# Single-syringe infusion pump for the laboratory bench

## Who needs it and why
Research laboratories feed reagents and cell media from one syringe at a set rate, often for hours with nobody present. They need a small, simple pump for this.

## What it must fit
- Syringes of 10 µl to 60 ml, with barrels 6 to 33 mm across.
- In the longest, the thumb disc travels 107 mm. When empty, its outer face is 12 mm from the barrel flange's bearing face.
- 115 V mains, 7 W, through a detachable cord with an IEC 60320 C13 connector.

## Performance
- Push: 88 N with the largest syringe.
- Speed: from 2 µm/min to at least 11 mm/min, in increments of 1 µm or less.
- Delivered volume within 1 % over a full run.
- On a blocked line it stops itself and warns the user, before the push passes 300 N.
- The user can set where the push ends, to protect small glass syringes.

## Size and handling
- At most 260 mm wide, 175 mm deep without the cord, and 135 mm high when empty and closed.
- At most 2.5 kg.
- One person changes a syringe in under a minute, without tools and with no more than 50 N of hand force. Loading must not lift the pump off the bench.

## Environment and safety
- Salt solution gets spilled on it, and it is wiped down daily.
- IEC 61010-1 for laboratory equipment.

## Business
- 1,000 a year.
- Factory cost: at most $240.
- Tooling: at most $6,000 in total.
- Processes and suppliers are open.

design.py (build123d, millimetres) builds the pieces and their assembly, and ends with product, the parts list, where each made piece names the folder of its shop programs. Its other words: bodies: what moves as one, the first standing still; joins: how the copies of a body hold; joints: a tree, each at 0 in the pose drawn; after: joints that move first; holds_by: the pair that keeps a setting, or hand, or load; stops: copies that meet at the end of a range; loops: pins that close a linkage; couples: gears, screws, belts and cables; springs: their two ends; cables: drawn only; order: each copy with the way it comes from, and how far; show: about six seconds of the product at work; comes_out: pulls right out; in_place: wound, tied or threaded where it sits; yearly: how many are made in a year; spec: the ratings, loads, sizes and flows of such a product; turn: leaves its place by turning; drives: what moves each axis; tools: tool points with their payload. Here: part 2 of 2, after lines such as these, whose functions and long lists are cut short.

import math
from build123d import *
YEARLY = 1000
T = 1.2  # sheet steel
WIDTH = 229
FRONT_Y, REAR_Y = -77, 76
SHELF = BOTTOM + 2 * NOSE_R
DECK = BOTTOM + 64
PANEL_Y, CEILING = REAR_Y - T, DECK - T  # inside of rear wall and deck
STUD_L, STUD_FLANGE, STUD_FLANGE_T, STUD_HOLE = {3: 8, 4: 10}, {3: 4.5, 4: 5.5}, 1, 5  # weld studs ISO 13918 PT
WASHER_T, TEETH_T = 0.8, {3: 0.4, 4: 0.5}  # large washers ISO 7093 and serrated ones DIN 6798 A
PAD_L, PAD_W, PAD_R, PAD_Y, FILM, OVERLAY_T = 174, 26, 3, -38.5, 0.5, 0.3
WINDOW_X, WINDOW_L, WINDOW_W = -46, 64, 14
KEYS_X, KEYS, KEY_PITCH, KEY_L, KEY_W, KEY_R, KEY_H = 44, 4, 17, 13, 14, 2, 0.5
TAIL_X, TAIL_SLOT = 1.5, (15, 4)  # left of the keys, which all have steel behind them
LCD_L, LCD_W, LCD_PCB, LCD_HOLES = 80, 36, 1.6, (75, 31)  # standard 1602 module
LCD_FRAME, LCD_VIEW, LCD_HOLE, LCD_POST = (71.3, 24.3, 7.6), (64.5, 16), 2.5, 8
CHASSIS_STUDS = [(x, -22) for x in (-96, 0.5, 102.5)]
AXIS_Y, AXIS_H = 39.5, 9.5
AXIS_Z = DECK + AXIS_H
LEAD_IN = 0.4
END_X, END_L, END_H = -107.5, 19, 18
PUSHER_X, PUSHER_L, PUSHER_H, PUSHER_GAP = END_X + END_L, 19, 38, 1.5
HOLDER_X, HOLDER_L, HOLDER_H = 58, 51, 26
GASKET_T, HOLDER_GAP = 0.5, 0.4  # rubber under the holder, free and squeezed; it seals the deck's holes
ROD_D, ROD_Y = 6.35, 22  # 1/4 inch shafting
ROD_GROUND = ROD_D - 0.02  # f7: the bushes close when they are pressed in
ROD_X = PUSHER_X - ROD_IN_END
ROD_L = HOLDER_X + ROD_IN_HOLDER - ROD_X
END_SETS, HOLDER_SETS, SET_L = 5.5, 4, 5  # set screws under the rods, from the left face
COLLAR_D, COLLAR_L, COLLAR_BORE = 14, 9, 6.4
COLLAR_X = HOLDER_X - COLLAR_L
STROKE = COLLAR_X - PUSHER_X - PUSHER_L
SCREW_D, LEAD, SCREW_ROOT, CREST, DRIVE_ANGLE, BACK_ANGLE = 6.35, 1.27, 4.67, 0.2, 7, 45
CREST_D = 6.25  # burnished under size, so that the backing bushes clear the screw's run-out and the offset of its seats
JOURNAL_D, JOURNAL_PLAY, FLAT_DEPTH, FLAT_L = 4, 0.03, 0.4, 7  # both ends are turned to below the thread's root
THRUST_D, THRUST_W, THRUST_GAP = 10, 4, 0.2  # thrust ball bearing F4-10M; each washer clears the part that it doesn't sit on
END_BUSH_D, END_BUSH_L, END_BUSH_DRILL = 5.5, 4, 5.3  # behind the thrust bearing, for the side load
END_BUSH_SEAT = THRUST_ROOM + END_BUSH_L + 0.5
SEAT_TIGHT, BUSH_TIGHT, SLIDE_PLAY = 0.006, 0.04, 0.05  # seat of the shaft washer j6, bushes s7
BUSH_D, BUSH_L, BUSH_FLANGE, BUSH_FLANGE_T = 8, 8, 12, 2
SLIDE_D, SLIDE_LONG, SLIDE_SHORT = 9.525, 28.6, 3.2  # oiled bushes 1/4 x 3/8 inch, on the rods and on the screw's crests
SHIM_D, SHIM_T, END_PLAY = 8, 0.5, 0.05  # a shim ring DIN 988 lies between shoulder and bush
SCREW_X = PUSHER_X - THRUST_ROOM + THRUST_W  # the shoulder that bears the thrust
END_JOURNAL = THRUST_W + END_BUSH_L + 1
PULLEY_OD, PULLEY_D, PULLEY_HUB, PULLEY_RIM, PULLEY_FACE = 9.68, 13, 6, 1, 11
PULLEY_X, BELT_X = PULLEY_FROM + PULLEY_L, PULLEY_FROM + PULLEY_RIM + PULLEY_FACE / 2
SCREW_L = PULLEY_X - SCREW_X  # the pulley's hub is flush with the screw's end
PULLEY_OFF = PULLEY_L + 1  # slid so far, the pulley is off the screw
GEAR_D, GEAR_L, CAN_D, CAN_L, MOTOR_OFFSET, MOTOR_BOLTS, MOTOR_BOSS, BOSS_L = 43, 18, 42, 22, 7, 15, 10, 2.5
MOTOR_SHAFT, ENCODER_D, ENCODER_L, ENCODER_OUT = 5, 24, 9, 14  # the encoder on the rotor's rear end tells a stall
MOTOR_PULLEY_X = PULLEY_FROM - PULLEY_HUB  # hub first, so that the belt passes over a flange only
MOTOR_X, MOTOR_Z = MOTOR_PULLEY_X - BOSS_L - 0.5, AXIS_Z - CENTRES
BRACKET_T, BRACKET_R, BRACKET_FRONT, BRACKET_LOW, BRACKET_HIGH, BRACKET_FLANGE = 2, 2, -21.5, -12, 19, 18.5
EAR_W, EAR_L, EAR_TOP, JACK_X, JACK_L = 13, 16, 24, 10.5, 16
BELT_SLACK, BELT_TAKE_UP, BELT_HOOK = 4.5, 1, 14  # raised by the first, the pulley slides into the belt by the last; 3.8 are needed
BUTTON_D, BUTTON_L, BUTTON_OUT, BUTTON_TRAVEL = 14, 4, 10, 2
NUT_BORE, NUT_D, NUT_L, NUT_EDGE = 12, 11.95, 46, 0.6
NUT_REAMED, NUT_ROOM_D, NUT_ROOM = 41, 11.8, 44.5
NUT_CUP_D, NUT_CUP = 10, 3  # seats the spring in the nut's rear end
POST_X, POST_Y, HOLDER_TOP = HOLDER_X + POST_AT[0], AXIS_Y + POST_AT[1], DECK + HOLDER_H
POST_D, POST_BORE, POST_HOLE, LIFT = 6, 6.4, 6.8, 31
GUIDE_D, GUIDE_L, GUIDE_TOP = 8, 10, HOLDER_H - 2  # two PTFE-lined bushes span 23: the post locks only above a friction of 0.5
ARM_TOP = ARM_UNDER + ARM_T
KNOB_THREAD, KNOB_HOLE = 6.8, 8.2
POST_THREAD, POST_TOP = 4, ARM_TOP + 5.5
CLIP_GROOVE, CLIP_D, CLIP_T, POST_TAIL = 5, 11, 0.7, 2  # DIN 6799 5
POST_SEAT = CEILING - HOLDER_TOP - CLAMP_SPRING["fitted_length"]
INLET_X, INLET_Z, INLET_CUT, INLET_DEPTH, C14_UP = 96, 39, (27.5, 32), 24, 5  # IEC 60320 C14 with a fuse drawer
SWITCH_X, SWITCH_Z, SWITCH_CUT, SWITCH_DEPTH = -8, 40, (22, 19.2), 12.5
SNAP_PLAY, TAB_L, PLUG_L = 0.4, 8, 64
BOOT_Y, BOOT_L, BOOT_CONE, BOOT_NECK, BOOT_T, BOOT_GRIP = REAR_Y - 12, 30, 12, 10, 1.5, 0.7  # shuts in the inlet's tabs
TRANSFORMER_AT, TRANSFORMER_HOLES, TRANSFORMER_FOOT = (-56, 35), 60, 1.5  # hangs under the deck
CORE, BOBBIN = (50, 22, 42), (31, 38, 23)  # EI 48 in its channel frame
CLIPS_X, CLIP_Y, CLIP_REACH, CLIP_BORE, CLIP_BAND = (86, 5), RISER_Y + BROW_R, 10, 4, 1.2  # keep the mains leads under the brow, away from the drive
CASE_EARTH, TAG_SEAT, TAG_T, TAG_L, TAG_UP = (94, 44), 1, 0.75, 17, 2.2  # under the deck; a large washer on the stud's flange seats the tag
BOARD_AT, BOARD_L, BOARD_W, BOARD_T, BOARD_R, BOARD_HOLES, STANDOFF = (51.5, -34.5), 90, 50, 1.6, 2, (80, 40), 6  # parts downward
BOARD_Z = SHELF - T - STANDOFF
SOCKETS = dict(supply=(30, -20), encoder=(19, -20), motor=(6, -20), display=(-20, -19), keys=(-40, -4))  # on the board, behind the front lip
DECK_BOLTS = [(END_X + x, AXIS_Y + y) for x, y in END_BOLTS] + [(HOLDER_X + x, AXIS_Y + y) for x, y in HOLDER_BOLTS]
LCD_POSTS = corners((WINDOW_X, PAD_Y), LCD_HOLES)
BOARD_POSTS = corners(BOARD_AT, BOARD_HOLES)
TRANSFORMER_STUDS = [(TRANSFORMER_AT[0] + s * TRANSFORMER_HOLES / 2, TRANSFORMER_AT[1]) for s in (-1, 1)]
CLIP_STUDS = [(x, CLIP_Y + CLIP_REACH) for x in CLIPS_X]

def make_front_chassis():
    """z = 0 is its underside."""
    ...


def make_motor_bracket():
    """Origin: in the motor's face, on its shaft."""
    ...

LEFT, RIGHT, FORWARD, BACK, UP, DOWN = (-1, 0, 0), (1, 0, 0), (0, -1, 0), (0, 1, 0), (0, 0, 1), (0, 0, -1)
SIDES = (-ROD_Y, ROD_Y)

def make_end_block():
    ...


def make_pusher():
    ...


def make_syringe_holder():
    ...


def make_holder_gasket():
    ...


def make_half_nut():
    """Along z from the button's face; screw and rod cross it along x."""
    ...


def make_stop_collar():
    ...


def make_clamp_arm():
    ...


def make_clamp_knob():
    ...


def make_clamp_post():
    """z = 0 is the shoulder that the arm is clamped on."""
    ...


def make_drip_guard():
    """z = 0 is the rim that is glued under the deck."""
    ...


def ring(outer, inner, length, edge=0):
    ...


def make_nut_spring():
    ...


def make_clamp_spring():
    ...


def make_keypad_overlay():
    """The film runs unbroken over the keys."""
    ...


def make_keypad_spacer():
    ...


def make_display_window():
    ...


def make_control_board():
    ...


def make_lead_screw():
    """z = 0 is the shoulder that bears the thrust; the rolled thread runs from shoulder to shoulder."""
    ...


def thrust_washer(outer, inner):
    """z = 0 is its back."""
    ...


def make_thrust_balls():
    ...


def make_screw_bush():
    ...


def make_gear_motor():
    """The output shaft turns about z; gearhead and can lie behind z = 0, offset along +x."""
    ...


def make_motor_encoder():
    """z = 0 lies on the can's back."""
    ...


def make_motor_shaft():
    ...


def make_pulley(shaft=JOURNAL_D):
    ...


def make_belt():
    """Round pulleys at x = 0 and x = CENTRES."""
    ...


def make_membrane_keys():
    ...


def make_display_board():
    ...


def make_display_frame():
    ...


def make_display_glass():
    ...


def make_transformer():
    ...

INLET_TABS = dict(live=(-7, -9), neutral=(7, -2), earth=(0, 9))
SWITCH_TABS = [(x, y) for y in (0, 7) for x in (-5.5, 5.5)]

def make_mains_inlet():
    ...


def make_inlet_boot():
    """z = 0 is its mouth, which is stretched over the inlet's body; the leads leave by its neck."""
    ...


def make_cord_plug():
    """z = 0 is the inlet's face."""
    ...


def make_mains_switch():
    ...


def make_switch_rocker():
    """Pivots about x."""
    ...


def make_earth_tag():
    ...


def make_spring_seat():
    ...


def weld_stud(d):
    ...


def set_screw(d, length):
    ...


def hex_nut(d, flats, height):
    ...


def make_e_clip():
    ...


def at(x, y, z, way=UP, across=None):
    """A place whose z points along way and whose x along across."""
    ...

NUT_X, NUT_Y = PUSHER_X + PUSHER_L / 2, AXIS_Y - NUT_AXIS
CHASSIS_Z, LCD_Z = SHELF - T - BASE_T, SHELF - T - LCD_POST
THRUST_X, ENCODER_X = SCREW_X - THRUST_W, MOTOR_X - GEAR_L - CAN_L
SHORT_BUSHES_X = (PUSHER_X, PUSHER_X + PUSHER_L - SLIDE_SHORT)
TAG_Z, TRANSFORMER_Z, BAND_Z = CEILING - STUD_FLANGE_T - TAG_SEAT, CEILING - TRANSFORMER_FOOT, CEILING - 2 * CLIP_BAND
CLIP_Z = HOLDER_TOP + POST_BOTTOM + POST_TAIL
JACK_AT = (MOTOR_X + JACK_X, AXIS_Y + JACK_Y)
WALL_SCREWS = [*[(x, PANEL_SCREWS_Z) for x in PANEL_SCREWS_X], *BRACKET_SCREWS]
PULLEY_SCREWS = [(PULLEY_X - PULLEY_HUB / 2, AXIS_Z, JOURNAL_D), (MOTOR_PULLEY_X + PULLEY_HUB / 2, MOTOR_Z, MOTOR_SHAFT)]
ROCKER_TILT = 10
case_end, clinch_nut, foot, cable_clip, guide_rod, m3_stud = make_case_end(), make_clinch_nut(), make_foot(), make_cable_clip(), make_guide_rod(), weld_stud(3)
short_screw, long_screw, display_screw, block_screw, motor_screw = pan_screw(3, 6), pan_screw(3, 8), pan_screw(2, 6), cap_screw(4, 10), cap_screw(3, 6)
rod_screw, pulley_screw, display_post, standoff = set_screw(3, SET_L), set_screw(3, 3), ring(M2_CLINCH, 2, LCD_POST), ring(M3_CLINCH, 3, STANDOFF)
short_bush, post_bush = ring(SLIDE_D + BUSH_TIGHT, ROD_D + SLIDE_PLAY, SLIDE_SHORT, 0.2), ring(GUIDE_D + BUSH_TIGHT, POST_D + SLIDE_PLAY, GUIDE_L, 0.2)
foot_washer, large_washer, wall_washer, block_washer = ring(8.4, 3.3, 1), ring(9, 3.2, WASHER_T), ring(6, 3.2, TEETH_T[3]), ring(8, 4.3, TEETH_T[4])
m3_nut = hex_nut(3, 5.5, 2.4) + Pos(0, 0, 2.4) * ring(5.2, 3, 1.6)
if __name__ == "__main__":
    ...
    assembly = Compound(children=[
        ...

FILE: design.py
        *[at(x, REAR_Y + TEETH_T[3], z, BACK) * short_screw for x, z in WALL_SCREWS],  # Case screw
        *[at(x, REAR_Y, z, BACK) * wall_washer for x, z in WALL_SCREWS],  # Wall washer
        at(0, PAD_Y, SHELF) * make_keypad_spacer(),  # Keypad spacer-1
        at(0, PAD_Y, SHELF + FILM) * make_keypad_overlay(),  # Keypad overlay-1
        at(WINDOW_X, PAD_Y, SHELF) * make_display_window(),  # Display window-1
        at(0, PAD_Y, SHELF) * make_membrane_keys(),  # Membrane keys-1
        *[at(x, y, SHELF - T, DOWN) * m3_stud for x, y in CHASSIS_STUDS],  # Chassis stud
        at(0, 0, CHASSIS_Z) * make_front_chassis(),  # Front chassis-1
        *[at(x, y, CHASSIS_Z, DOWN) * large_washer for x, y in CHASSIS_STUDS],  # Chassis washer
        *[at(x, y, CHASSIS_Z - WASHER_T, DOWN) * m3_nut for x, y in CHASSIS_STUDS],  # Chassis nut
        *[at(x, y, SHELF - T, DOWN) * display_post for x, y in LCD_POSTS],  # Display post
        at(WINDOW_X, PAD_Y, LCD_Z) * make_display_board(),  # Display board-1
        at(WINDOW_X, PAD_Y, LCD_Z) * make_display_frame(),  # Display frame-1
        at(WINDOW_X, PAD_Y, LCD_Z) * make_display_glass(),  # Display glass-1
        *[at(x, y, LCD_Z - LCD_PCB, DOWN) * display_screw for x, y in LCD_POSTS],  # Display screw
        *[at(x, y, SHELF - T, DOWN) * standoff for x, y in BOARD_POSTS],  # Board standoff
        at(*BOARD_AT, BOARD_Z, DOWN) * make_control_board(),  # Control board-1
        *[at(x, y, BOARD_Z - BOARD_T, DOWN) * short_screw for x, y in BOARD_POSTS],  # Board screw
        at(END_X, AXIS_Y, DECK) * make_end_block(),  # End block-1
        at(HOLDER_X, AXIS_Y, DECK) * make_syringe_holder(),  # Syringe holder-1
        at(HOLDER_X, AXIS_Y, DECK) * make_holder_gasket(),  # Holder gasket-1
        *[at(ROD_X, AXIS_Y + y, AXIS_Z, RIGHT) * guide_rod for y in SIDES],  # Guide rod
        *[at(x, AXIS_Y + y, AXIS_Z - ROD_GROUND / 2 - SET_L, DOWN) * rod_screw for x in (END_X + END_SETS, HOLDER_X + HOLDER_SETS) for y in SIDES],  # Rod set screw
        *[at(x, y, CEILING, DOWN) * block_washer for x, y in DECK_BOLTS],  # Block washer
        *[at(x, y, CEILING - TEETH_T[4], DOWN) * block_screw for x, y in DECK_BOLTS],  # Block screw
        at(SCREW_X, AXIS_Y, AXIS_Z, RIGHT, DOWN) * make_lead_screw(),  # Lead screw-1
        at(SCREW_X, AXIS_Y, AXIS_Z, LEFT) * thrust_washer(THRUST_D - THRUST_GAP, JOURNAL_D),  # Thrust shaft washer-1
        at(THRUST_X + THRUST_W / 2, AXIS_Y, AXIS_Z, RIGHT) * make_thrust_balls(),  # Thrust balls-1
        at(THRUST_X, AXIS_Y, AXIS_Z, RIGHT) * thrust_washer(THRUST_D, JOURNAL_D + THRUST_GAP),  # Thrust housing washer-1
        at(PUSHER_X - END_BUSH_SEAT, AXIS_Y, AXIS_Z, RIGHT) * ring(END_BUSH_D + BUSH_TIGHT, JOURNAL_D, END_BUSH_L, 0.2),  # End bush-1
        at(HOLDER_X - BUSH_FLANGE_T, AXIS_Y, AXIS_Z, LEFT) * ring(SHIM_D, JOURNAL_D, SHIM_T),  # Screw shim-1
        at(HOLDER_X, AXIS_Y, AXIS_Z, LEFT) * make_screw_bush(),  # Screw bush-1
        at(PULLEY_X, AXIS_Y, AXIS_Z, LEFT, DOWN) * make_pulley(),  # Pulley-1
        at(MOTOR_PULLEY_X, AXIS_Y, MOTOR_Z, RIGHT, DOWN) * make_pulley(MOTOR_SHAFT),  # Motor pulley-1
        *[at(x, AXIS_Y, z, way) * Pos(0, 0, d / 2 - flat + 3) * pulley_screw for (x, z, d), side in zip(PULLEY_SCREWS, (FORWARD, BACK)) for way, flat in ((DOWN, FLAT_DEPTH), (side, 0))],  # Pulley screw
        at(BELT_X, AXIS_Y, MOTOR_Z, RIGHT) * make_belt(),  # Belt-1
        at(MOTOR_X, AXIS_Y, MOTOR_Z) * make_motor_bracket(),  # Motor bracket-1
        at(MOTOR_X, AXIS_Y, MOTOR_Z, RIGHT) * make_gear_motor(),  # Gear motor-1
        at(MOTOR_X, AXIS_Y, MOTOR_Z, RIGHT) * make_motor_shaft(),  # Motor shaft-1
        at(ENCODER_X, AXIS_Y, MOTOR_Z + MOTOR_OFFSET, RIGHT) * make_motor_encoder(),  # Motor encoder-1
        *[at(MOTOR_X + BRACKET_T, AXIS_Y + s * MOTOR_BOLTS, MOTOR_Z + MOTOR_OFFSET, RIGHT) * motor_screw for s in (-1, 1)],  # Motor screw
        at(*JACK_AT, CEILING - JACK_L, DOWN) * set_screw(3, JACK_L),  # Tension screw-1
        at(PUSHER_X, AXIS_Y, DECK) * make_pusher(),  # Pusher-1
        at(PUSHER_X + PUSHER_L, AXIS_Y + ROD_Y, AXIS_Z, LEFT) * ring(SLIDE_D + BUSH_TIGHT, ROD_D + SLIDE_PLAY, SLIDE_LONG, 0.2),  # Long slide bush-1
        *[at(x, AXIS_Y - ROD_Y, AXIS_Z, RIGHT) * short_bush for x in SHORT_BUSHES_X],  # Short slide bush
        *[at(x, AXIS_Y, AXIS_Z, RIGHT) * short_bush for x in SHORT_BUSHES_X],  # Backing bush
        at(NUT_X, NUT_Y, AXIS_Z, BACK) * make_half_nut(),  # Half nut-1
        at(NUT_X, NUT_Y + NUT_L - NUT_CUP, AXIS_Z, BACK) * make_nut_spring(),  # Nut spring-1
        at(COLLAR_X, AXIS_Y + ROD_Y, AXIS_Z, RIGHT) * make_stop_collar(),  # Stop collar-1
        at(COLLAR_X + COLLAR_L / 2, AXIS_Y + ROD_Y, AXIS_Z + ROD_GROUND / 2 + 4) * set_screw(4, 4),  # Collar screw-1
        *[at(POST_X, POST_Y, DECK + z) * post_bush for z in (GUIDE_TOP - GUIDE_L, HOLDER_GAP + LEAD_IN)],  # Post bush
        at(POST_X, POST_Y, HOLDER_TOP) * make_clamp_post(),  # Clamp post-1
        at(POST_X, POST_Y, HOLDER_TOP) * make_clamp_arm(),  # Clamp arm-1
        at(POST_X, POST_Y, HOLDER_TOP + ARM_TOP) * make_clamp_knob(),  # Clamp knob-1
        at(POST_X, POST_Y, HOLDER_TOP + POST_SEAT) * make_clamp_spring(),  # Clamp spring-1
        at(POST_X, POST_Y, CLIP_Z + CLIP_T) * make_spring_seat(),  # Spring seat-1
        at(POST_X, POST_Y, CLIP_Z) * make_e_clip(),  # Post clip-1
        at(POST_X, POST_Y, CEILING, DOWN) * make_drip_guard(),  # Drip guard-1
        *[at(x, y, CEILING, DOWN) * m3_stud for x, y in TRANSFORMER_STUDS],  # Transformer stud
        at(*TRANSFORMER_AT, CEILING, DOWN) * make_transformer(),  # Transformer-1
        *[at(x, y, TRANSFORMER_Z, DOWN) * large_washer for x, y in TRANSFORMER_STUDS],  # Transformer washer
        *[at(x, y, TRANSFORMER_Z - WASHER_T, DOWN) * m3_nut for x, y in TRANSFORMER_STUDS],  # Transformer nut
        at(INLET_X, REAR_Y, INLET_Z, BACK, LEFT) * make_mains_inlet(),  # Mains inlet-1
        at(INLET_X, BOOT_Y, INLET_Z, FORWARD) * make_inlet_boot(),  # Inlet boot-1
        at(INLET_X, REAR_Y + 3, INLET_Z + C14_UP, BACK, LEFT) * make_cord_plug(),  # Cord plug-1
        at(SWITCH_X, REAR_Y, SWITCH_Z, BACK, LEFT) * make_mains_switch(),  # Mains switch-1
        at(SWITCH_X, REAR_Y + 1, SWITCH_Z, BACK, LEFT) * Rot(ROCKER_TILT, 0, 0) * make_switch_rocker(),  # Switch rocker-1
        *[at(x, y, CEILING, DOWN) * m3_stud for x, y in CLIP_STUDS],  # Clip stud
        *[at(x, CLIP_Y, CEILING, DOWN, BACK) * cable_clip for x in CLIPS_X],  # Cable clip
        *[at(x, y, BAND_Z, DOWN) * large_washer for x, y in CLIP_STUDS],  # Clip washer
        *[at(x, y, BAND_Z - WASHER_T, DOWN) * m3_nut for x, y in CLIP_STUDS],  # Clip nut
        at(*CASE_EARTH, CEILING, DOWN) * weld_stud(4),  # Case earth stud-1
        at(*CASE_EARTH, CEILING, DOWN) * ring(11, 6.4, STUD_FLANGE_T),  # Earth tooth washer-1
        at(*CASE_EARTH, CEILING - STUD_FLANGE_T, DOWN) * ring(12, 4.3, TAG_SEAT),  # Tag seat-1
        at(*CASE_EARTH, TAG_Z, DOWN, FORWARD) * make_earth_tag(),  # Earth tag-1
        at(*CASE_EARTH, TAG_Z - TAG_T, DOWN) * ring(7.6, 4.1, 0.9),  # Earth washer-1
        at(*CASE_EARTH, TAG_Z - TAG_T - 0.9, DOWN) * hex_nut(4, 7, 3.2),  # Earth nut-1
    ])


def copies(name, first, last=None):
    return [f"{name}-{k}" for k in (range(first, last + 1) if last else range(1, first + 1))]


def put(names, way, travel, **more):
    return {"put": [names] if isinstance(names, str) else names, "from": way, "travel": travel, **more}


def made(name, material, finish, **more):
    return {name: {"folder": name.lower().replace(" ", "_"), "material": material, "finish": finish, **more}}


def unit(bought, material, finish, grams, **more):
    return {"bought": bought, "material": material, "finish": finish, "grams": grams, **more}


def thread(male, d, pitch, start, end):
    return {"male": male, "d": d, "pitch": pitch, "from": start, "to": end}


def wire(d, colour, *points):
    """A lead that is fixed in the case; each point is a place, or a place and the way in which the lead runs there."""
    return {"d": d, "finish": colour, "through": [["frame", *p] if len(p) == 2 else ["frame", p] for p in points]}


def inlet_tab(name):
    return (INLET_X - INLET_TABS[name][0], REAR_Y - INLET_DEPTH - TAB_L, INLET_Z + INLET_TABS[name][1])


def switch_tab(k):
    return (SWITCH_X - SWITCH_TABS[k][0], REAR_Y - SWITCH_DEPTH - TAB_L, SWITCH_Z + SWITCH_TABS[k][1])


def booted(x, z):
    return ((INLET_X + x, BOOT_Y - BOOT_L - BOOT_CONE, INLET_Z + z), FORWARD)


def clipped(aside):
    return [((x + s * 5, CLIP_Y + aside, CEILING - CLIP_BAND - CLIP_BORE / 2), LEFT) for x in CLIPS_X for s in (1, -1)]


def row(count, pitch):
    return [(k - (count - 1) / 2) * pitch for k in range(count)]


def socket(name, x=0, y=0):
    return ((BOARD_AT[0] + SOCKETS[name][0] + x, BOARD_AT[1] - SOCKETS[name][1] + y, BOARD_Z - BOARD_T - 2), UP)


def under(name, aside, rear):
    """A loop that comes down at y = rear and turns up to a socket."""
    (x, y, _), _ = socket(name, aside)
    return [((x, rear, 25), DOWN), ((x, (y + rear) / 2, 16), FORWARD), ((x, y, 25), UP)]


def winding(x, side):
    return (TRANSFORMER_AT[0] + x, TRANSFORMER_AT[1] + side * BOBBIN[1] / 2, CEILING - CORE[2] / 2)


def pulley(shaft, grams):
    screws = [thread(False, 3, 0.5, *[(x * d / 2, y * d / 2, PULLEY_HUB / 2) for d in (shaft, PULLEY_D)]) for x, y in ((1, 0), (0, 1))]
    return unit(f"timing pulley GT2, 16 teeth, 10 mm belt, bore {shaft}", "aluminium 6061", "aluminium", grams, threads=screws)


def welded_stud(d, grams):
    return unit(f"weld stud M{d} x {STUD_L[d]}, ISO 13918 PT, steel 4.8, copper plated", "mild steel S235", "copper plated steel", grams,
                threads=[thread(True, d, {3: 0.5, 4: 0.7}[d], (0, 0, 2), (0, 0, STUD_L[d]))])


BEIGE, BLACK, SHEET, ALUMINIUM, STAINLESS = "#e4dcbc paint", "black anodised", "steel DC01", "aluminium 6061-T6", "stainless steel 303"
SPRING_WIRE, BASE_SHEET, RUBBER = "stainless spring steel 301", "aluminium 5052-H32", "rubber NBR"
MOTOR = "geared stepper motor 42 mm, 7.5 deg, 12 V bipolar 0.16 A, gearbox 25:1, 0.3 N m, with two-channel Hall encoder 12 pulses 5 V 10 mA"
THRUST = "thrust ball bearing F4-10M, 4 x 10 x 4, static rating 0.66 kN"
DISPLAY = "character LCD module 1602, 16 x 2, 80 x 36, backlit, 5 V 0.03 A"
SWITCH = "rectangular rocker switch 21 x 24, splash-proof IP54, cut-out 19.2 x 22, 2-pole, 6 A 250 V"
FOOT = "grey rubber foot 15 x 10 with a moulded-in washer for M3"
BRONZE = ("sintered bronze SINT-A50, oil-soaked", "bronze, brass-coloured")
SHORT_BUSH = unit("sintered bronze bush 1/4 x 3/8 x 1/8 inch", *BRONZE, 0.8)
WRAPPED = ("mild steel strip with sintered bronze and PTFE lining", "tin-plated steel")
LARGE_WASHER = unit("large or penny washer ISO7093 M3, 9 x 0.8, zinc steel", "zinc steel", "zinc steel", 0.35)
POST_AXIS = (POST_X, POST_Y, HOLDER_TOP)
TURN_PER_MM = 360 / LEAD
WELD_STUDS = [*copies("Chassis stud", 3), *copies("Transformer stud", 2), *copies("Clip stud", 2), "Case earth stud-1"]
THRUST_PARTS = ["Thrust shaft washer-1", "Thrust balls-1", "Thrust housing washer-1"]
FILMS = ["Keypad spacer-1", "Display window-1", "Membrane keys-1"]

product = {
    "name": "Single-syringe infusion pump",
    "yearly": YEARLY,
    "pieces": {
        **made("Case wrap", SHEET, BEIGE),
        **made("Case end", SHEET, BEIGE),
        **made("Drip ledge", SHEET, BEIGE),
        **made("Base", BASE_SHEET, BEIGE),
        **made("Front chassis", BASE_SHEET, "aluminium"),
        **made("Motor bracket", SHEET, "zinc steel"),
        **made("End block", ALUMINIUM, BLACK),  # its M4 threads and the holder's are plugged before anodising: they earth the blocks
        **made("Syringe holder", ALUMINIUM, BLACK),
        **made("Holder gasket", RUBBER, "black rubber"),
        **made("Pusher", ALUMINIUM, BLACK),
        **made("Clamp arm", ALUMINIUM, BLACK),
        **made("Clamp knob", ALUMINIUM, BLACK, threads=[thread(False, POST_THREAD, 0.7, (0, 0, 0), (0, 0, KNOB_THREAD))]),
        **made("Clamp post", STAINLESS, "stainless steel", threads=[thread(True, POST_THREAD, 0.7, (0, 0, ARM_TOP - 2), (0, 0, POST_TOP))]),
        **made("Half nut", "phosphor bronze", "#b8964e bronze"),
        **made("Stop collar", STAINLESS, "stainless steel"),
        **made("Nut spring", SPRING_WIRE, "stainless steel"),
        **made("Clamp spring", SPRING_WIRE, "stainless steel"),
        **made("Drip guard", "pvc", "grey plastic"),
        **made("Keypad overlay", "PET", "#3a3c3c plastic", flexible=True),
        **made("Keypad spacer", "PET", "#3a3c3c plastic"),
        **made("Display window", "PET", "clear"),
        **made("Control board", "FR4", "green"),
        "Guide rod": unit(f"precision shaft 6.35 x {ROD_L:g}, hardened and ground stainless, f7", "stainless steel 420", "polished stainless steel", 42),
        "Long slide bush": unit("sintered bronze bush 1/4 x 3/8 x 1-1/8 inch", *BRONZE, 7.5),
        "Short slide bush": SHORT_BUSH,
        "Backing bush": SHORT_BUSH,  # either side of the half nut: they keep the screw from bowing out of mesh
        # At 30 diameters long the thread is rolled, not cut; the screw's maker turns the journals and mills the flat.
        "Lead screw": unit(f"rolled lead screw 1/4-20 buttress ANSI B1.9, {END_JOURNAL + SCREW_L:g} long, lead error 0.1 in 300, crests burnished to {CREST_D} +-0.02, ends machined true within 0.05", STAINLESS, "stainless steel", 32),
        "Screw bush": unit("flanged sintered bush 4 x 8 x 8, flange 12 x 2", *BRONZE, 2.82),
        "Screw shim": unit("shim ring 4 x 8 x 0.5, steel, DIN 988", "steel", "steel", 0.15),
        "End bush": unit("wrapped composite bush 4 x 5.5 x 4", *WRAPPED, 0.34),
        "Post bush": unit("wrapped composite bush 6 x 8 x 10", *WRAPPED, 1.65),
        "Thrust shaft washer": unit(THRUST, "bearing steel 100Cr6", "ground steel", 0.6),
        "Thrust balls": unit(THRUST, "bearing steel 100Cr6 balls in a pressed steel cage", "bright steel", 0.3),
        "Thrust housing washer": unit(THRUST, "bearing steel 100Cr6", "ground steel", 0.6),
        "Gear motor": unit(MOTOR, "zinc steel", "zinc steel", 210, threads=[thread(False, 3, 0.5, (MOTOR_OFFSET, s * MOTOR_BOLTS, 0), (MOTOR_OFFSET, s * MOTOR_BOLTS, -6)) for s in (-1, 1)]),
        "Motor shaft": unit(MOTOR, "steel", "steel", 5),
        "Motor encoder": unit(MOTOR, "pa6", "black plastic", 6),
        "Pulley": pulley(JOURNAL_D, 4.3),
        "Motor pulley": pulley(MOTOR_SHAFT, 3.9),
        "Belt": unit("timing belt round-tooth 2 mm, 10 wide, endless, 124 long, 62 teeth", "rubber", "black rubber", 1.6, flexible=True),
        "Membrane keys": unit("membrane switch strip, 4 snap domes, 82 x 19, self-adhesive, 5-way tail, 24 V 30 mA", "PET", "#55595a plastic", 1.5),
        "Display board": unit(DISPLAY, "glass-filled epoxy board", "green", 10),
        "Display frame": unit(DISPLAY, "mild steel", "black", 8),
        "Display glass": unit(DISPLAY, "glass and acrylic light guide", "#84927f plastic", 15),
        "Transformer": unit("mains transformer EI 48, 115 V to 12 V, 10 VA, with thermal fuse", "electrical steel", "zinc steel", 290),
        "Mains inlet": unit("IEC appliance inlet C14, 10 A 250 V, with fuse 5 x 20 T 0.25 A, snap-in, 1.5 mm panel", "pa6", "black plastic", 17),
        "Inlet boot": unit("insulating boot for a fused IEC inlet, TPE", "TPE", "black rubber", 8),
        "Cord plug": unit("IEC C13 connector of a mains cord SVT 18/3, 10 A 125 V", "pvc", "black plastic", 35),
        "Mains switch": unit(SWITCH, "pa6", "black plastic", 4.9),
        "Switch rocker": unit(SWITCH, "pa6", "black plastic", 1.6),
        "Foot": unit(FOOT, "rubber", "#8f8c7c rubber", 1.5),
        "Foot washer": unit(FOOT, "zinc steel", "zinc steel", 0.4),
        "Earth tag": unit("uninsulated crimp ring tag M4 for 0.75 mm2", "tinned copper", "tin", 0.7),
        "Case earth stud": welded_stud(4, 0.9),
        "Spring seat": unit("flanged plain bush 6 x 8 x 15, flange 12, plastic", "filled pa6 with solid lubricant", "dark grey plastic", 0.6),
        "Post clip": {"bought": "DIN6799 5"},
        "Clinch nut": {"bought": "CLINCH M3"},
        "Board standoff": {"bought": "STANDOFF M3x6"},
        "Display post": unit("self-clinching standoff M2 x 8, through thread, steel", "mild steel", "zinc steel", 0.4, threads=[thread(False, 2, 0.4, (0, 0, 0), (0, 0, LCD_POST))]),
        **{f"{name} stud": welded_stud(3, 0.43) for name in ("Chassis", "Transformer", "Clip")},
        **{f"{name} washer": LARGE_WASHER for name in ("Chassis", "Transformer", "Clip")},
        **{f"{name} nut": {"bought": "ISO10511 M3"} for name in ("Chassis", "Transformer", "Clip")},
        "Cable clip": unit("nylon P-clip 4 mm, 10 wide, hole 5, black", "pa6", "black plastic", 0.6),
        "Wall washer": unit("serrated lock washer M3, DIN 6798 A, 3.2 x 6 x 0.4", "zinc steel", "zinc steel", 0.06),  # on bare pads: they earth base and motor
        "Block washer": unit("serrated lock washer M4, DIN 6798 A, 4.3 x 8 x 0.5", "zinc steel", "zinc steel", 0.13),
        "Earth washer": unit("spring lock washer M4, DIN 127 B, 4.1 x 7.6 x 0.9", "zinc steel", "zinc steel", 0.2),
        "Earth tooth washer": unit("toothed lock washer M6, DIN 6797 A, 6.4 x 11", "zinc steel", "zinc steel", 0.25),  # its teeth, 1.4 high when free, bite the bare pad round the stud
        "Tag seat": unit("large or penny washer ISO7093 M4, 12 x 1, zinc steel", "zinc steel", "zinc steel", 0.77),  # the nut clamps tag and seat on the stud's own flange
        "Earth nut": {"bought": "ISO4032 M4"},
        "Block screw": {"bought": "ISO4762 M4x10"},
        "Rod set screw": {"bought": "ISO4026 M3x5"},  # with thread glue
        "Pulley screw": {"bought": "ISO4026 M3x3"},  # with thread glue
        "Collar screw": {"bought": "ISO4026 M4x4"},
        "Foot screw": {"bought": "ISO7045 M3x8"},
        "Motor screw": {"bought": "ISO4762 M3x6"},  # with thread glue
        "Tension screw": {"bought": "ISO4026 M3x16"},  # with thread glue
        "Display screw": {"bought": "ISO7045 M2x6"},
        "Case screw": {"bought": "ISO7045 M3x6"},
        "Board screw": {"bought": "ISO7045 M3x6"},
    },
    "bodies": {
        "frame": ["Case wrap-1"],
        "motor output": ["Motor shaft-1", "Motor pulley-1", *copies("Pulley screw", 3, 4)],
        "lead screw": ["Lead screw-1", "Thrust shaft washer-1", "Pulley-1", *copies("Pulley screw", 2)],
        "pusher": ["Pusher-1", "Long slide bush-1", *copies("Short slide bush", 2), *copies("Backing bush", 2), "Nut spring-1"],
        "half nut": ["Half nut-1"],
        "clamp": ["Clamp post-1", "Clamp arm-1", "Clamp knob-1", "Spring seat-1", "Post clip-1"],
        "collar": ["Stop collar-1"],
        "collar screw": ["Collar screw-1"],
        "rocker": ["Switch rocker-1"],
    },
    "joins": [
        *[[end, "Case wrap-1", "weld"] for end in copies("Case end", 2)],  # TIG seams, ground flush
        ["Drip ledge-1", "Case wrap-1", "weld"],  # one unbroken seam, so that nothing runs down behind it
        *[[part, "Case wrap-1", "weld"] for part in WELD_STUDS],  # capacitor discharge
        *[[nut, "Case wrap-1", "press"] for nut in copies("Clinch nut", 4)],  # nuts and standoffs are clinched: the sheet flows into their grooves
        *[[nut, "Base-1", "press"] for nut in copies("Clinch nut", 5, 9)],
        *[[nut, "Motor bracket-1", "press"] for nut in copies("Clinch nut", 10, 12)],
        *[[post, "Front chassis-1", "press"] for post in [*copies("Display post", 4), *copies("Board standoff", 4)]],
        *[[film, "Case wrap-1", "glue"] for film in FILMS],  # adhesive film
        *[["Keypad overlay-1", film, "glue"] for film in FILMS],  # adhesive film
        *[[bush, "Pusher-1", "press"] for bush in ["Long slide bush-1", *copies("Short slide bush", 2), *copies("Backing bush", 2)]],
        *[[bush, "Syringe holder-1", "press"] for bush in ["Screw bush-1", *copies("Post bush", 2)]],
        ["End bush-1", "End block-1", "press"],
        ["Drip guard-1", "Case wrap-1", "glue"],  # epoxy
        ["Thrust shaft washer-1", "Lead screw-1", "press"],
        ["Mains inlet-1", "Case wrap-1", "snap"],
        ["Mains switch-1", "Case wrap-1", "snap"],
        ["Inlet boot-1", "Mains inlet-1", "press"],
        ["Cord plug-1", "Mains inlet-1", "press"],  # its sprung contacts grip the pins, and it pulls out by hand
    ],
    "joints": [
        {"name": "pusher", "type": "slide", "on": "frame", "moves": "pusher", "at": (NUT_X, AXIS_Y + ROD_Y, AXIS_Z), "axis": RIGHT, "range": [0, STROKE]},
        {"name": "screw", "type": "screw", "on": "pusher", "moves": "lead screw", "at": (NUT_X, AXIS_Y, AXIS_Z), "axis": LEFT, "pitch": LEAD, "range": [0, STROKE * TURN_PER_MM]},
        {"name": "motor", "type": "hinge", "on": "frame", "moves": "motor output", "at": (MOTOR_X, AXIS_Y, MOTOR_Z), "axis": LEFT},
        {"name": "button", "type": "slide", "on": "pusher", "moves": "half nut", "at": (NUT_X, AXIS_Y, AXIS_Z), "axis": BACK, "range": [0, BUTTON_TRAVEL]},
        {"name": "clamp", "type": "turn-slide", "on": "frame", "moves": "clamp", "at": POST_AXIS, "axis": UP, "range": {"slide": [0, LIFT], "turn": [-180, 180]}, "after": {"clamp.slide": 5}},
        {"name": "collar", "type": "slide", "on": "frame", "moves": "collar", "at": (COLLAR_X, AXIS_Y + ROD_Y, AXIS_Z), "axis": LEFT, "range": [0, STROKE],
         "after": {"collar lock": 180}, "holds_by": ["Collar screw-1", "Guide rod-2"]},
        {"name": "collar lock", "type": "screw", "on": "collar", "moves": "collar screw", "at": (COLLAR_X + COLLAR_L / 2, AXIS_Y + ROD_Y, AXIS_Z), "axis": UP, "pitch": 0.7, "range": [0, 6 * 360], "comes_out": True},
        {"name": "mains", "type": "hinge", "on": "frame", "moves": "rocker", "at": (SWITCH_X, REAR_Y + 1, SWITCH_Z), "axis": RIGHT, "range": [0, 2 * ROCKER_TILT], "holds_by": ["Switch rocker-1", "Mains switch-1"]},
    ],
    "stops": [
        {"joint": "pusher", "at": 0, "between": ["Pusher-1", "End block-1"]},
        {"joint": "pusher", "at": STROKE, "between": ["Pusher-1", "Stop collar-1"]},
        {"joint": "button", "at": 0, "between": ["Half nut-1", "Guide rod-1"]},
        {"joint": "button", "at": BUTTON_TRAVEL, "between": ["Half nut-1", "Guide rod-1"]},
        {"joint": "clamp.slide", "at": 0, "between": ["Clamp arm-1", "Syringe holder-1"]},
        {"joint": "clamp.slide", "at": LIFT, "between": ["Spring seat-1", "Case wrap-1"]},
        {"joint": "collar", "at": 0, "between": ["Stop collar-1", "Syringe holder-1"]},
        {"joint": "collar", "at": STROKE, "between": ["Stop collar-1", "Pusher-1"]},
    ],
    # The screw runs in the half nut, and its thrust bearing keeps it in place, so the pusher travels.
    "loops": [{"between": ["lead screw", "frame"], "at": (PUSHER_X - END_BUSH_SEAT + END_BUSH_L / 2, AXIS_Y, AXIS_Z), "axis": LEFT}],
    "couples": [
        {"follows": "motor", "drive": "screw", "between": ["Motor pulley-1", "Pulley-1"], "belt": "Belt-1"},
    ],
    # 48 steps a turn x 2 x 25 = 2,400 half steps for one lead of 1.27: 0.529 um each, and 400 a second give 12.7 mm a minute.
    # The drivers hold the coils to 0.07 A, so the gearhead stalls at 0.13 N m, under the 0.21 that the belt carries. After the losses in belt
    # and bushes that is 210 N with an oiled thread (friction 0.1), 150 N at 0.15 and 245 N at 0.08; the thrust bearing bears 660 N.
    # The largest syringe, 27 over the screw, adds 26 N of friction on the rods to its 88 N, and needs 0.075 to 0.10 N m.
    # On the collar or a blocked line the encoder falls behind the steps; at 8 steps (8 um) the controller cuts the coils, stops counting
    # volume, sounds the buzzer and shows the stall.
    # The drive flank lifts the half nut with a tenth of the thrust, 25 N at most; the spring holds it on the front rod with 30 N, so it needs no
    # friction to stay shut and doesn't load the screw. The backing bushes take the lift and the thread's sideways drag, 40 N at most, within 0.07.
    # Let go, the nut slides home on the back flanks; where it lands on a crest, a nudge of 0.5 seats it. Fast forward takes up the
    # slack after loading, and fast reverse unloads the button after a stall.
    "drives": [{"joint": "pusher", "by": ["Gear motor-1", "Motor shaft-1"], "rated": 130, "peak": 210, "speed": 0.212}],
    "tools": [{"on": "Pusher-1", "at": (PUSHER_X + PUSHER_L, AXIS_Y, DECK + 32), "payload_kg": 0.1}],
    "springs": [
        {"copy": "Nut spring-1", "from": ["pusher", (NUT_X, NUT_Y + BUTTON_OUT + NUT_ROOM, AXIS_Z)], "to": ["half nut", (NUT_X, NUT_Y + NUT_L - NUT_CUP, AXIS_Z)]},
        {"copy": "Clamp spring-1", "from": ["frame", (POST_X, POST_Y, CEILING)], "to": ["clamp", (POST_X, POST_Y, HOLDER_TOP + POST_SEAT)]},
    ],

    # Mains: 115 V, 0.08 A, from the cord through the inlet's fuse and both poles of the switch to the transformer, in double-insulated
    # leads on insulated, latching receptacles. One earth lead goes from the inlet's tab to its own stud under the deck; base, motor
    # and blocks are bonded to the case by their screws and serrated washers.
    # 12 V AC, 0.5 A at most (6 VA): transformer to J1, where a bridge makes the motor rail, 14 to 21 V with mains and load; an L7805, cooled by
    # the copper on both sides of the board, makes 5 V, 0.1 A for logic, display and encoder.
    # Motor: two phases from two DRV8870 through J2, chopped at 0.07 A (0.1 A when one is on alone). Encoder: 5 V and two channels through J6.
    # Display: J3. Keys: J4; run/stop and the mains switch stop the motor. All plugs face down, and are put in before the base.
    "cables": [
        wire(6, "black rubber", ((INLET_X, REAR_Y + 3 + PLUG_L, INLET_Z + C14_UP), BACK), (82, 185, 42), (70, 260, 42), ((52, 470, 48), (-0.1, 1, 0)), (45, 505, 30), ((44, 510, 3), DOWN)),
        wire(2, "black plastic", (inlet_tab("live"), FORWARD), booted(3, -1), ((104, CLIP_Y + 1, 56), UP), *clipped(1), ((-11, 14, 69), BACK), (-4, 34, 53), (switch_tab(2), BACK)),
        wire(2, "white plastic", (inlet_tab("neutral"), FORWARD), booted(-1, -3), ((104, CLIP_Y - 2, 54), UP), *clipped(-1), ((-15, 14, 69), BACK), (-14, 34, 53), (switch_tab(3), BACK)),
        wire(2, "black plastic", (switch_tab(0), FORWARD), ((-14, 41, 35), LEFT), ((-26, 54, 38), BACK), ((-38, 68, 47), LEFT), (winding(6, 1), FORWARD)),
        wire(2, "white plastic", (switch_tab(1), FORWARD), ((-22, 45, 48), (-1, 0, 1)), ((-29, 58, 56), BACK), ((-45, 71, 58), LEFT), (winding(-6, 1), FORWARD)),
        wire(2, "green plastic", (inlet_tab("earth"), FORWARD), booted(-2, 3), ((CASE_EARTH[0], 12, 42), FORWARD), ((CASE_EARTH[0], -1, 55), UP), ((CASE_EARTH[0], 14, TAG_Z - TAG_UP), BACK), ((CASE_EARTH[0], CASE_EARTH[1] - TAG_L, TAG_Z - TAG_UP), BACK)),
        *[wire(1.6, "red plastic", (winding(x, -1), FORWARD), ((-36, y, 48), RIGHT), ((56, y, 40), RIGHT), *under("supply", pin, y), socket("supply", pin))
          for x, y, pin in ((4, 4, 1.25), (-4, 2, -1.25))],
        *[wire(1.3, f"{colour} plastic", ((MOTOR_X - GEAR_L - CAN_L / 2 + pin, AXIS_Y - CAN_D / 2 - 3.5, MOTOR_Z + MOTOR_OFFSET), FORWARD), ((32 + pin, 7, 34), (0.5, 0, -1)),
               ((55 + pin, -5, 17), (0.4, -1, 0)), socket("motor", pin)) for colour, pin in zip(("red", "grey", "yellow", "black"), row(4, 2.5))],
        *[wire(1, f"{colour} plastic", ((ENCODER_X - ENCODER_L / 2, AXIS_Y - ENCODER_OUT, MOTOR_Z + MOTOR_OFFSET - pin), FORWARD), ((13, 13 + pin, 32), DOWN), ((28, 12 + pin, 18), RIGHT),
               ((56, 12 + pin, 16), RIGHT), ((70 + pin, -2, 16), FORWARD), socket("encoder", pin)) for colour, pin in zip(("black", "orange", "blue", "white"), row(4, 2))],
        wire(1, "grey plastic", ((WINDOW_X - 13, PAD_Y + LCD_HOLES[1] / 2, LCD_Z - LCD_PCB - 4), DOWN), ((-46, -20, 16), RIGHT), ((22, -16, 15), RIGHT), socket("display")),
        *[wire(0.3, "grey plastic", ((TAIL_X, PAD_Y + pin, SHELF), DOWN), ((TAIL_X, PAD_Y + pin, 32), DOWN), ((6, -32 + pin, 16), RIGHT), socket("keys", y=pin)) for pin in row(KEYS + 1, 2.54)],
    ],
    "order": [
        put("Case wrap-1", UP, 0),
        {"put": copies("Clinch nut", 4), "path": [(0, 0, 5), (0, 40, 0), (0, 0, -30)]},
        put(WELD_STUDS, DOWN, 70),
        put("Drip ledge-1", BACK, 20),
        put("Case end-1", LEFT, 10),
        put("Case end-2", RIGHT, 10),  # the case is now ground and powder-coated; its threads and studs, the earth pad and a pad under each serrated washer are masked
        *[put(f"{name}-1", DOWN, 70) for name in ("Earth tooth washer", "Tag seat", "Earth tag", "Earth washer", "Earth nut")],
        {"group": "front", "steps": [
            put("Front chassis-1", UP, 0),
            put([*copies("Display post", 4), *copies("Board standoff", 4)], UP, 10),
            put(["Display board-1", "Display frame-1", "Display glass-1"], DOWN, 12),
            put(copies("Display screw", 4), DOWN, 10),
            put("Control board-1", DOWN, 10),
            put(copies("Board screw", 4), DOWN, 25),
        ]},
        {"put": ["@front"], "path": [(0, 0, -9), (0, 22, 0), (0, 0, -30)]},
        put(copies("Chassis washer", 3), DOWN, 35),
        put(copies("Chassis nut", 3), DOWN, 35),
        *[put(film, UP, 10) for film in FILMS],
        put("Keypad overlay-1", UP, 10),
        {"group": "mechanism", "steps": [
            put("Pusher-1", UP, 0),
            put(["Long slide bush-1", "Short slide bush-1", "Backing bush-1"], LEFT, 25),
            put(["Short slide bush-2", "Backing bush-2"], RIGHT, 10),
            {"group": "nut", "steps": [put("Half nut-1", UP, 0), put("Nut spring-1", BACK, 10)]},
            put("@nut", FORWARD, 50),  # with grease; it is held in until the front rod is through
            put(copies("Guide rod", 2), RIGHT, 40),
            {"group": "screw", "steps": [put("Lead screw-1", UP, 0), put(THRUST_PARTS, LEFT, 12)]},  # grease keeps the bearing together
            put("@screw", LEFT, 180, aside={"Half nut-1": (0, BUTTON_TRAVEL, 0)}),
            {"group": "end", "steps": [put("End block-1", UP, 0), put("End bush-1", RIGHT, 12)]},
            put("@end", LEFT, 20),
            put("Stop collar-1", RIGHT, 40),
            put("Collar screw-1", UP, 10),
            put("Screw shim-1", RIGHT, 30),
            {"group": "holder", "steps": [
                put("Syringe holder-1", UP, 0),
                put("Screw bush-1", LEFT, 10),
                put("Post bush-1", DOWN, 30),
                put("Post bush-2", DOWN, 15),
            ]},
            put("@holder", RIGHT, 35),
            put(copies("Rod set screw", 4), DOWN, 10),  # with a feeler of END_PLAY between the screw's shoulder and the shim
            {"group": "pulley", "steps": [put("Pulley-1", UP, 0), put("Pulley screw-1", DOWN, 10), put("Pulley screw-2", FORWARD, 10)]},
            {"put": ["@pulley"], "path": [(PULLEY_OFF, 0, 0), (0, 0, -20)]},  # in the open pocket, flush with the screw's end; its screws are tightened a quarter turn apart
        ]},
        put("Holder gasket-1", UP, 10),
        put("@mechanism", UP, 50),
        put(copies("Block washer", 6), DOWN, 70),
        put(copies("Block screw", 6), DOWN, 70),  # then a 1 mm bead of sealant is run round the end block's foot, with the pusher slid away
        {"group": "drive", "steps": [
            put("Motor bracket-1", UP, 0),
            put(copies("Clinch nut", 10, 11), FORWARD, 5),
            put("Clinch nut-12", UP, 5),
            put(["Gear motor-1", "Motor shaft-1", "Motor encoder-1"], LEFT, 25),
            put(copies("Motor screw", 2), RIGHT, 10),
            put("Motor pulley-1", RIGHT, 22),
            put("Pulley screw-3", DOWN, 10),
            put("Pulley screw-4", BACK, 10),
        ]},
        {"put": ["@drive"], "path": [(0, 0, BELT_SLACK), (-BELT_HOOK, 0, 0), (0, 0, -70)]},
        {"put": ["Belt-1"], "in_place": "threaded"},  # hung on the screw's pulley on the bench and led through the deck; the raised motor slides into its loop
        put(copies("Wall washer", 4, 5), BACK, 10),
        put(copies("Case screw", 6, 7), BACK, 10),
        put("Tension screw-1", DOWN, 60),  # turned until the belt gives 1 mm under 1.5 N; the two screws in the wall are then locked
        put("Drip guard-1", DOWN, 70),
        {"group": "post", "steps": [put("Clamp post-1", UP, 0), put("Spring seat-1", DOWN, 20), put("Post clip-1", LEFT, 12), put("Clamp spring-1", UP, 90)]},
        put("@post", DOWN, 110),
        put("Clamp arm-1", UP, 20),
        put("Clamp knob-1", UP, 10),  # with thread glue
        put(["Transformer-1", *copies("Cable clip", 2)], DOWN, 70),
        put([*copies("Transformer washer", 2), *copies("Clip washer", 2)], DOWN, 70),
        put([*copies("Transformer nut", 2), *copies("Clip nut", 2)], DOWN, 70),
        put("Mains inlet-1", BACK, 35),
        {"put": ["Inlet boot-1"], "path": [(0, -22, 0), (0, 0, -50)]},
        put(["Mains switch-1", "Switch rocker-1"], BACK, 25),
        {"group": "base", "steps": [put("Base-1", UP, 0), put(copies("Clinch nut", 5, 7), FORWARD, 5), put(copies("Clinch nut", 8, 9), UP, 5)]},
        put("@base", DOWN, 20),
        put(copies("Case screw", 2), DOWN, 10),
        put(copies("Wall washer", 3), BACK, 10),
        put(copies("Case screw", 3, 5), BACK, 10),
        put([*copies("Foot", 4), *copies("Foot washer", 4)], DOWN, 10),
        put(copies("Foot screw", 4), DOWN, 15),
        put("Cord plug-1", BACK, 20),
    ],
    "show": [
        {"move": {"clamp.slide": LIFT}, "seconds": 0.6},
        {"move": {"clamp.turn": 90}, "seconds": 0.5},
        {"move": {"clamp.turn": 0}, "seconds": 0.5},
        {"move": {"clamp.slide": 0}, "seconds": 0.5},
        {"move": {"screw": 110 * TURN_PER_MM}, "seconds": 3, "steady": True},
        {"move": {"button": BUTTON_TRAVEL}, "seconds": 0.3},
        {"move": {"screw": 0}, "seconds": 0.8},
        {"move": {"button": 0}, "seconds": 0.3},
    ],
    "spec": {
        "size": [WIDTH, None, 120], "grams": 2000, "volts": 115, "watts": 7,
        "work": [{"drive": "screw", "by": "motor", "out": "pusher", "travel": 107, "newtons": 88, "rated": 130}],
        "loads": [{"joint": "pusher", "newtons": 88}],
    },
}
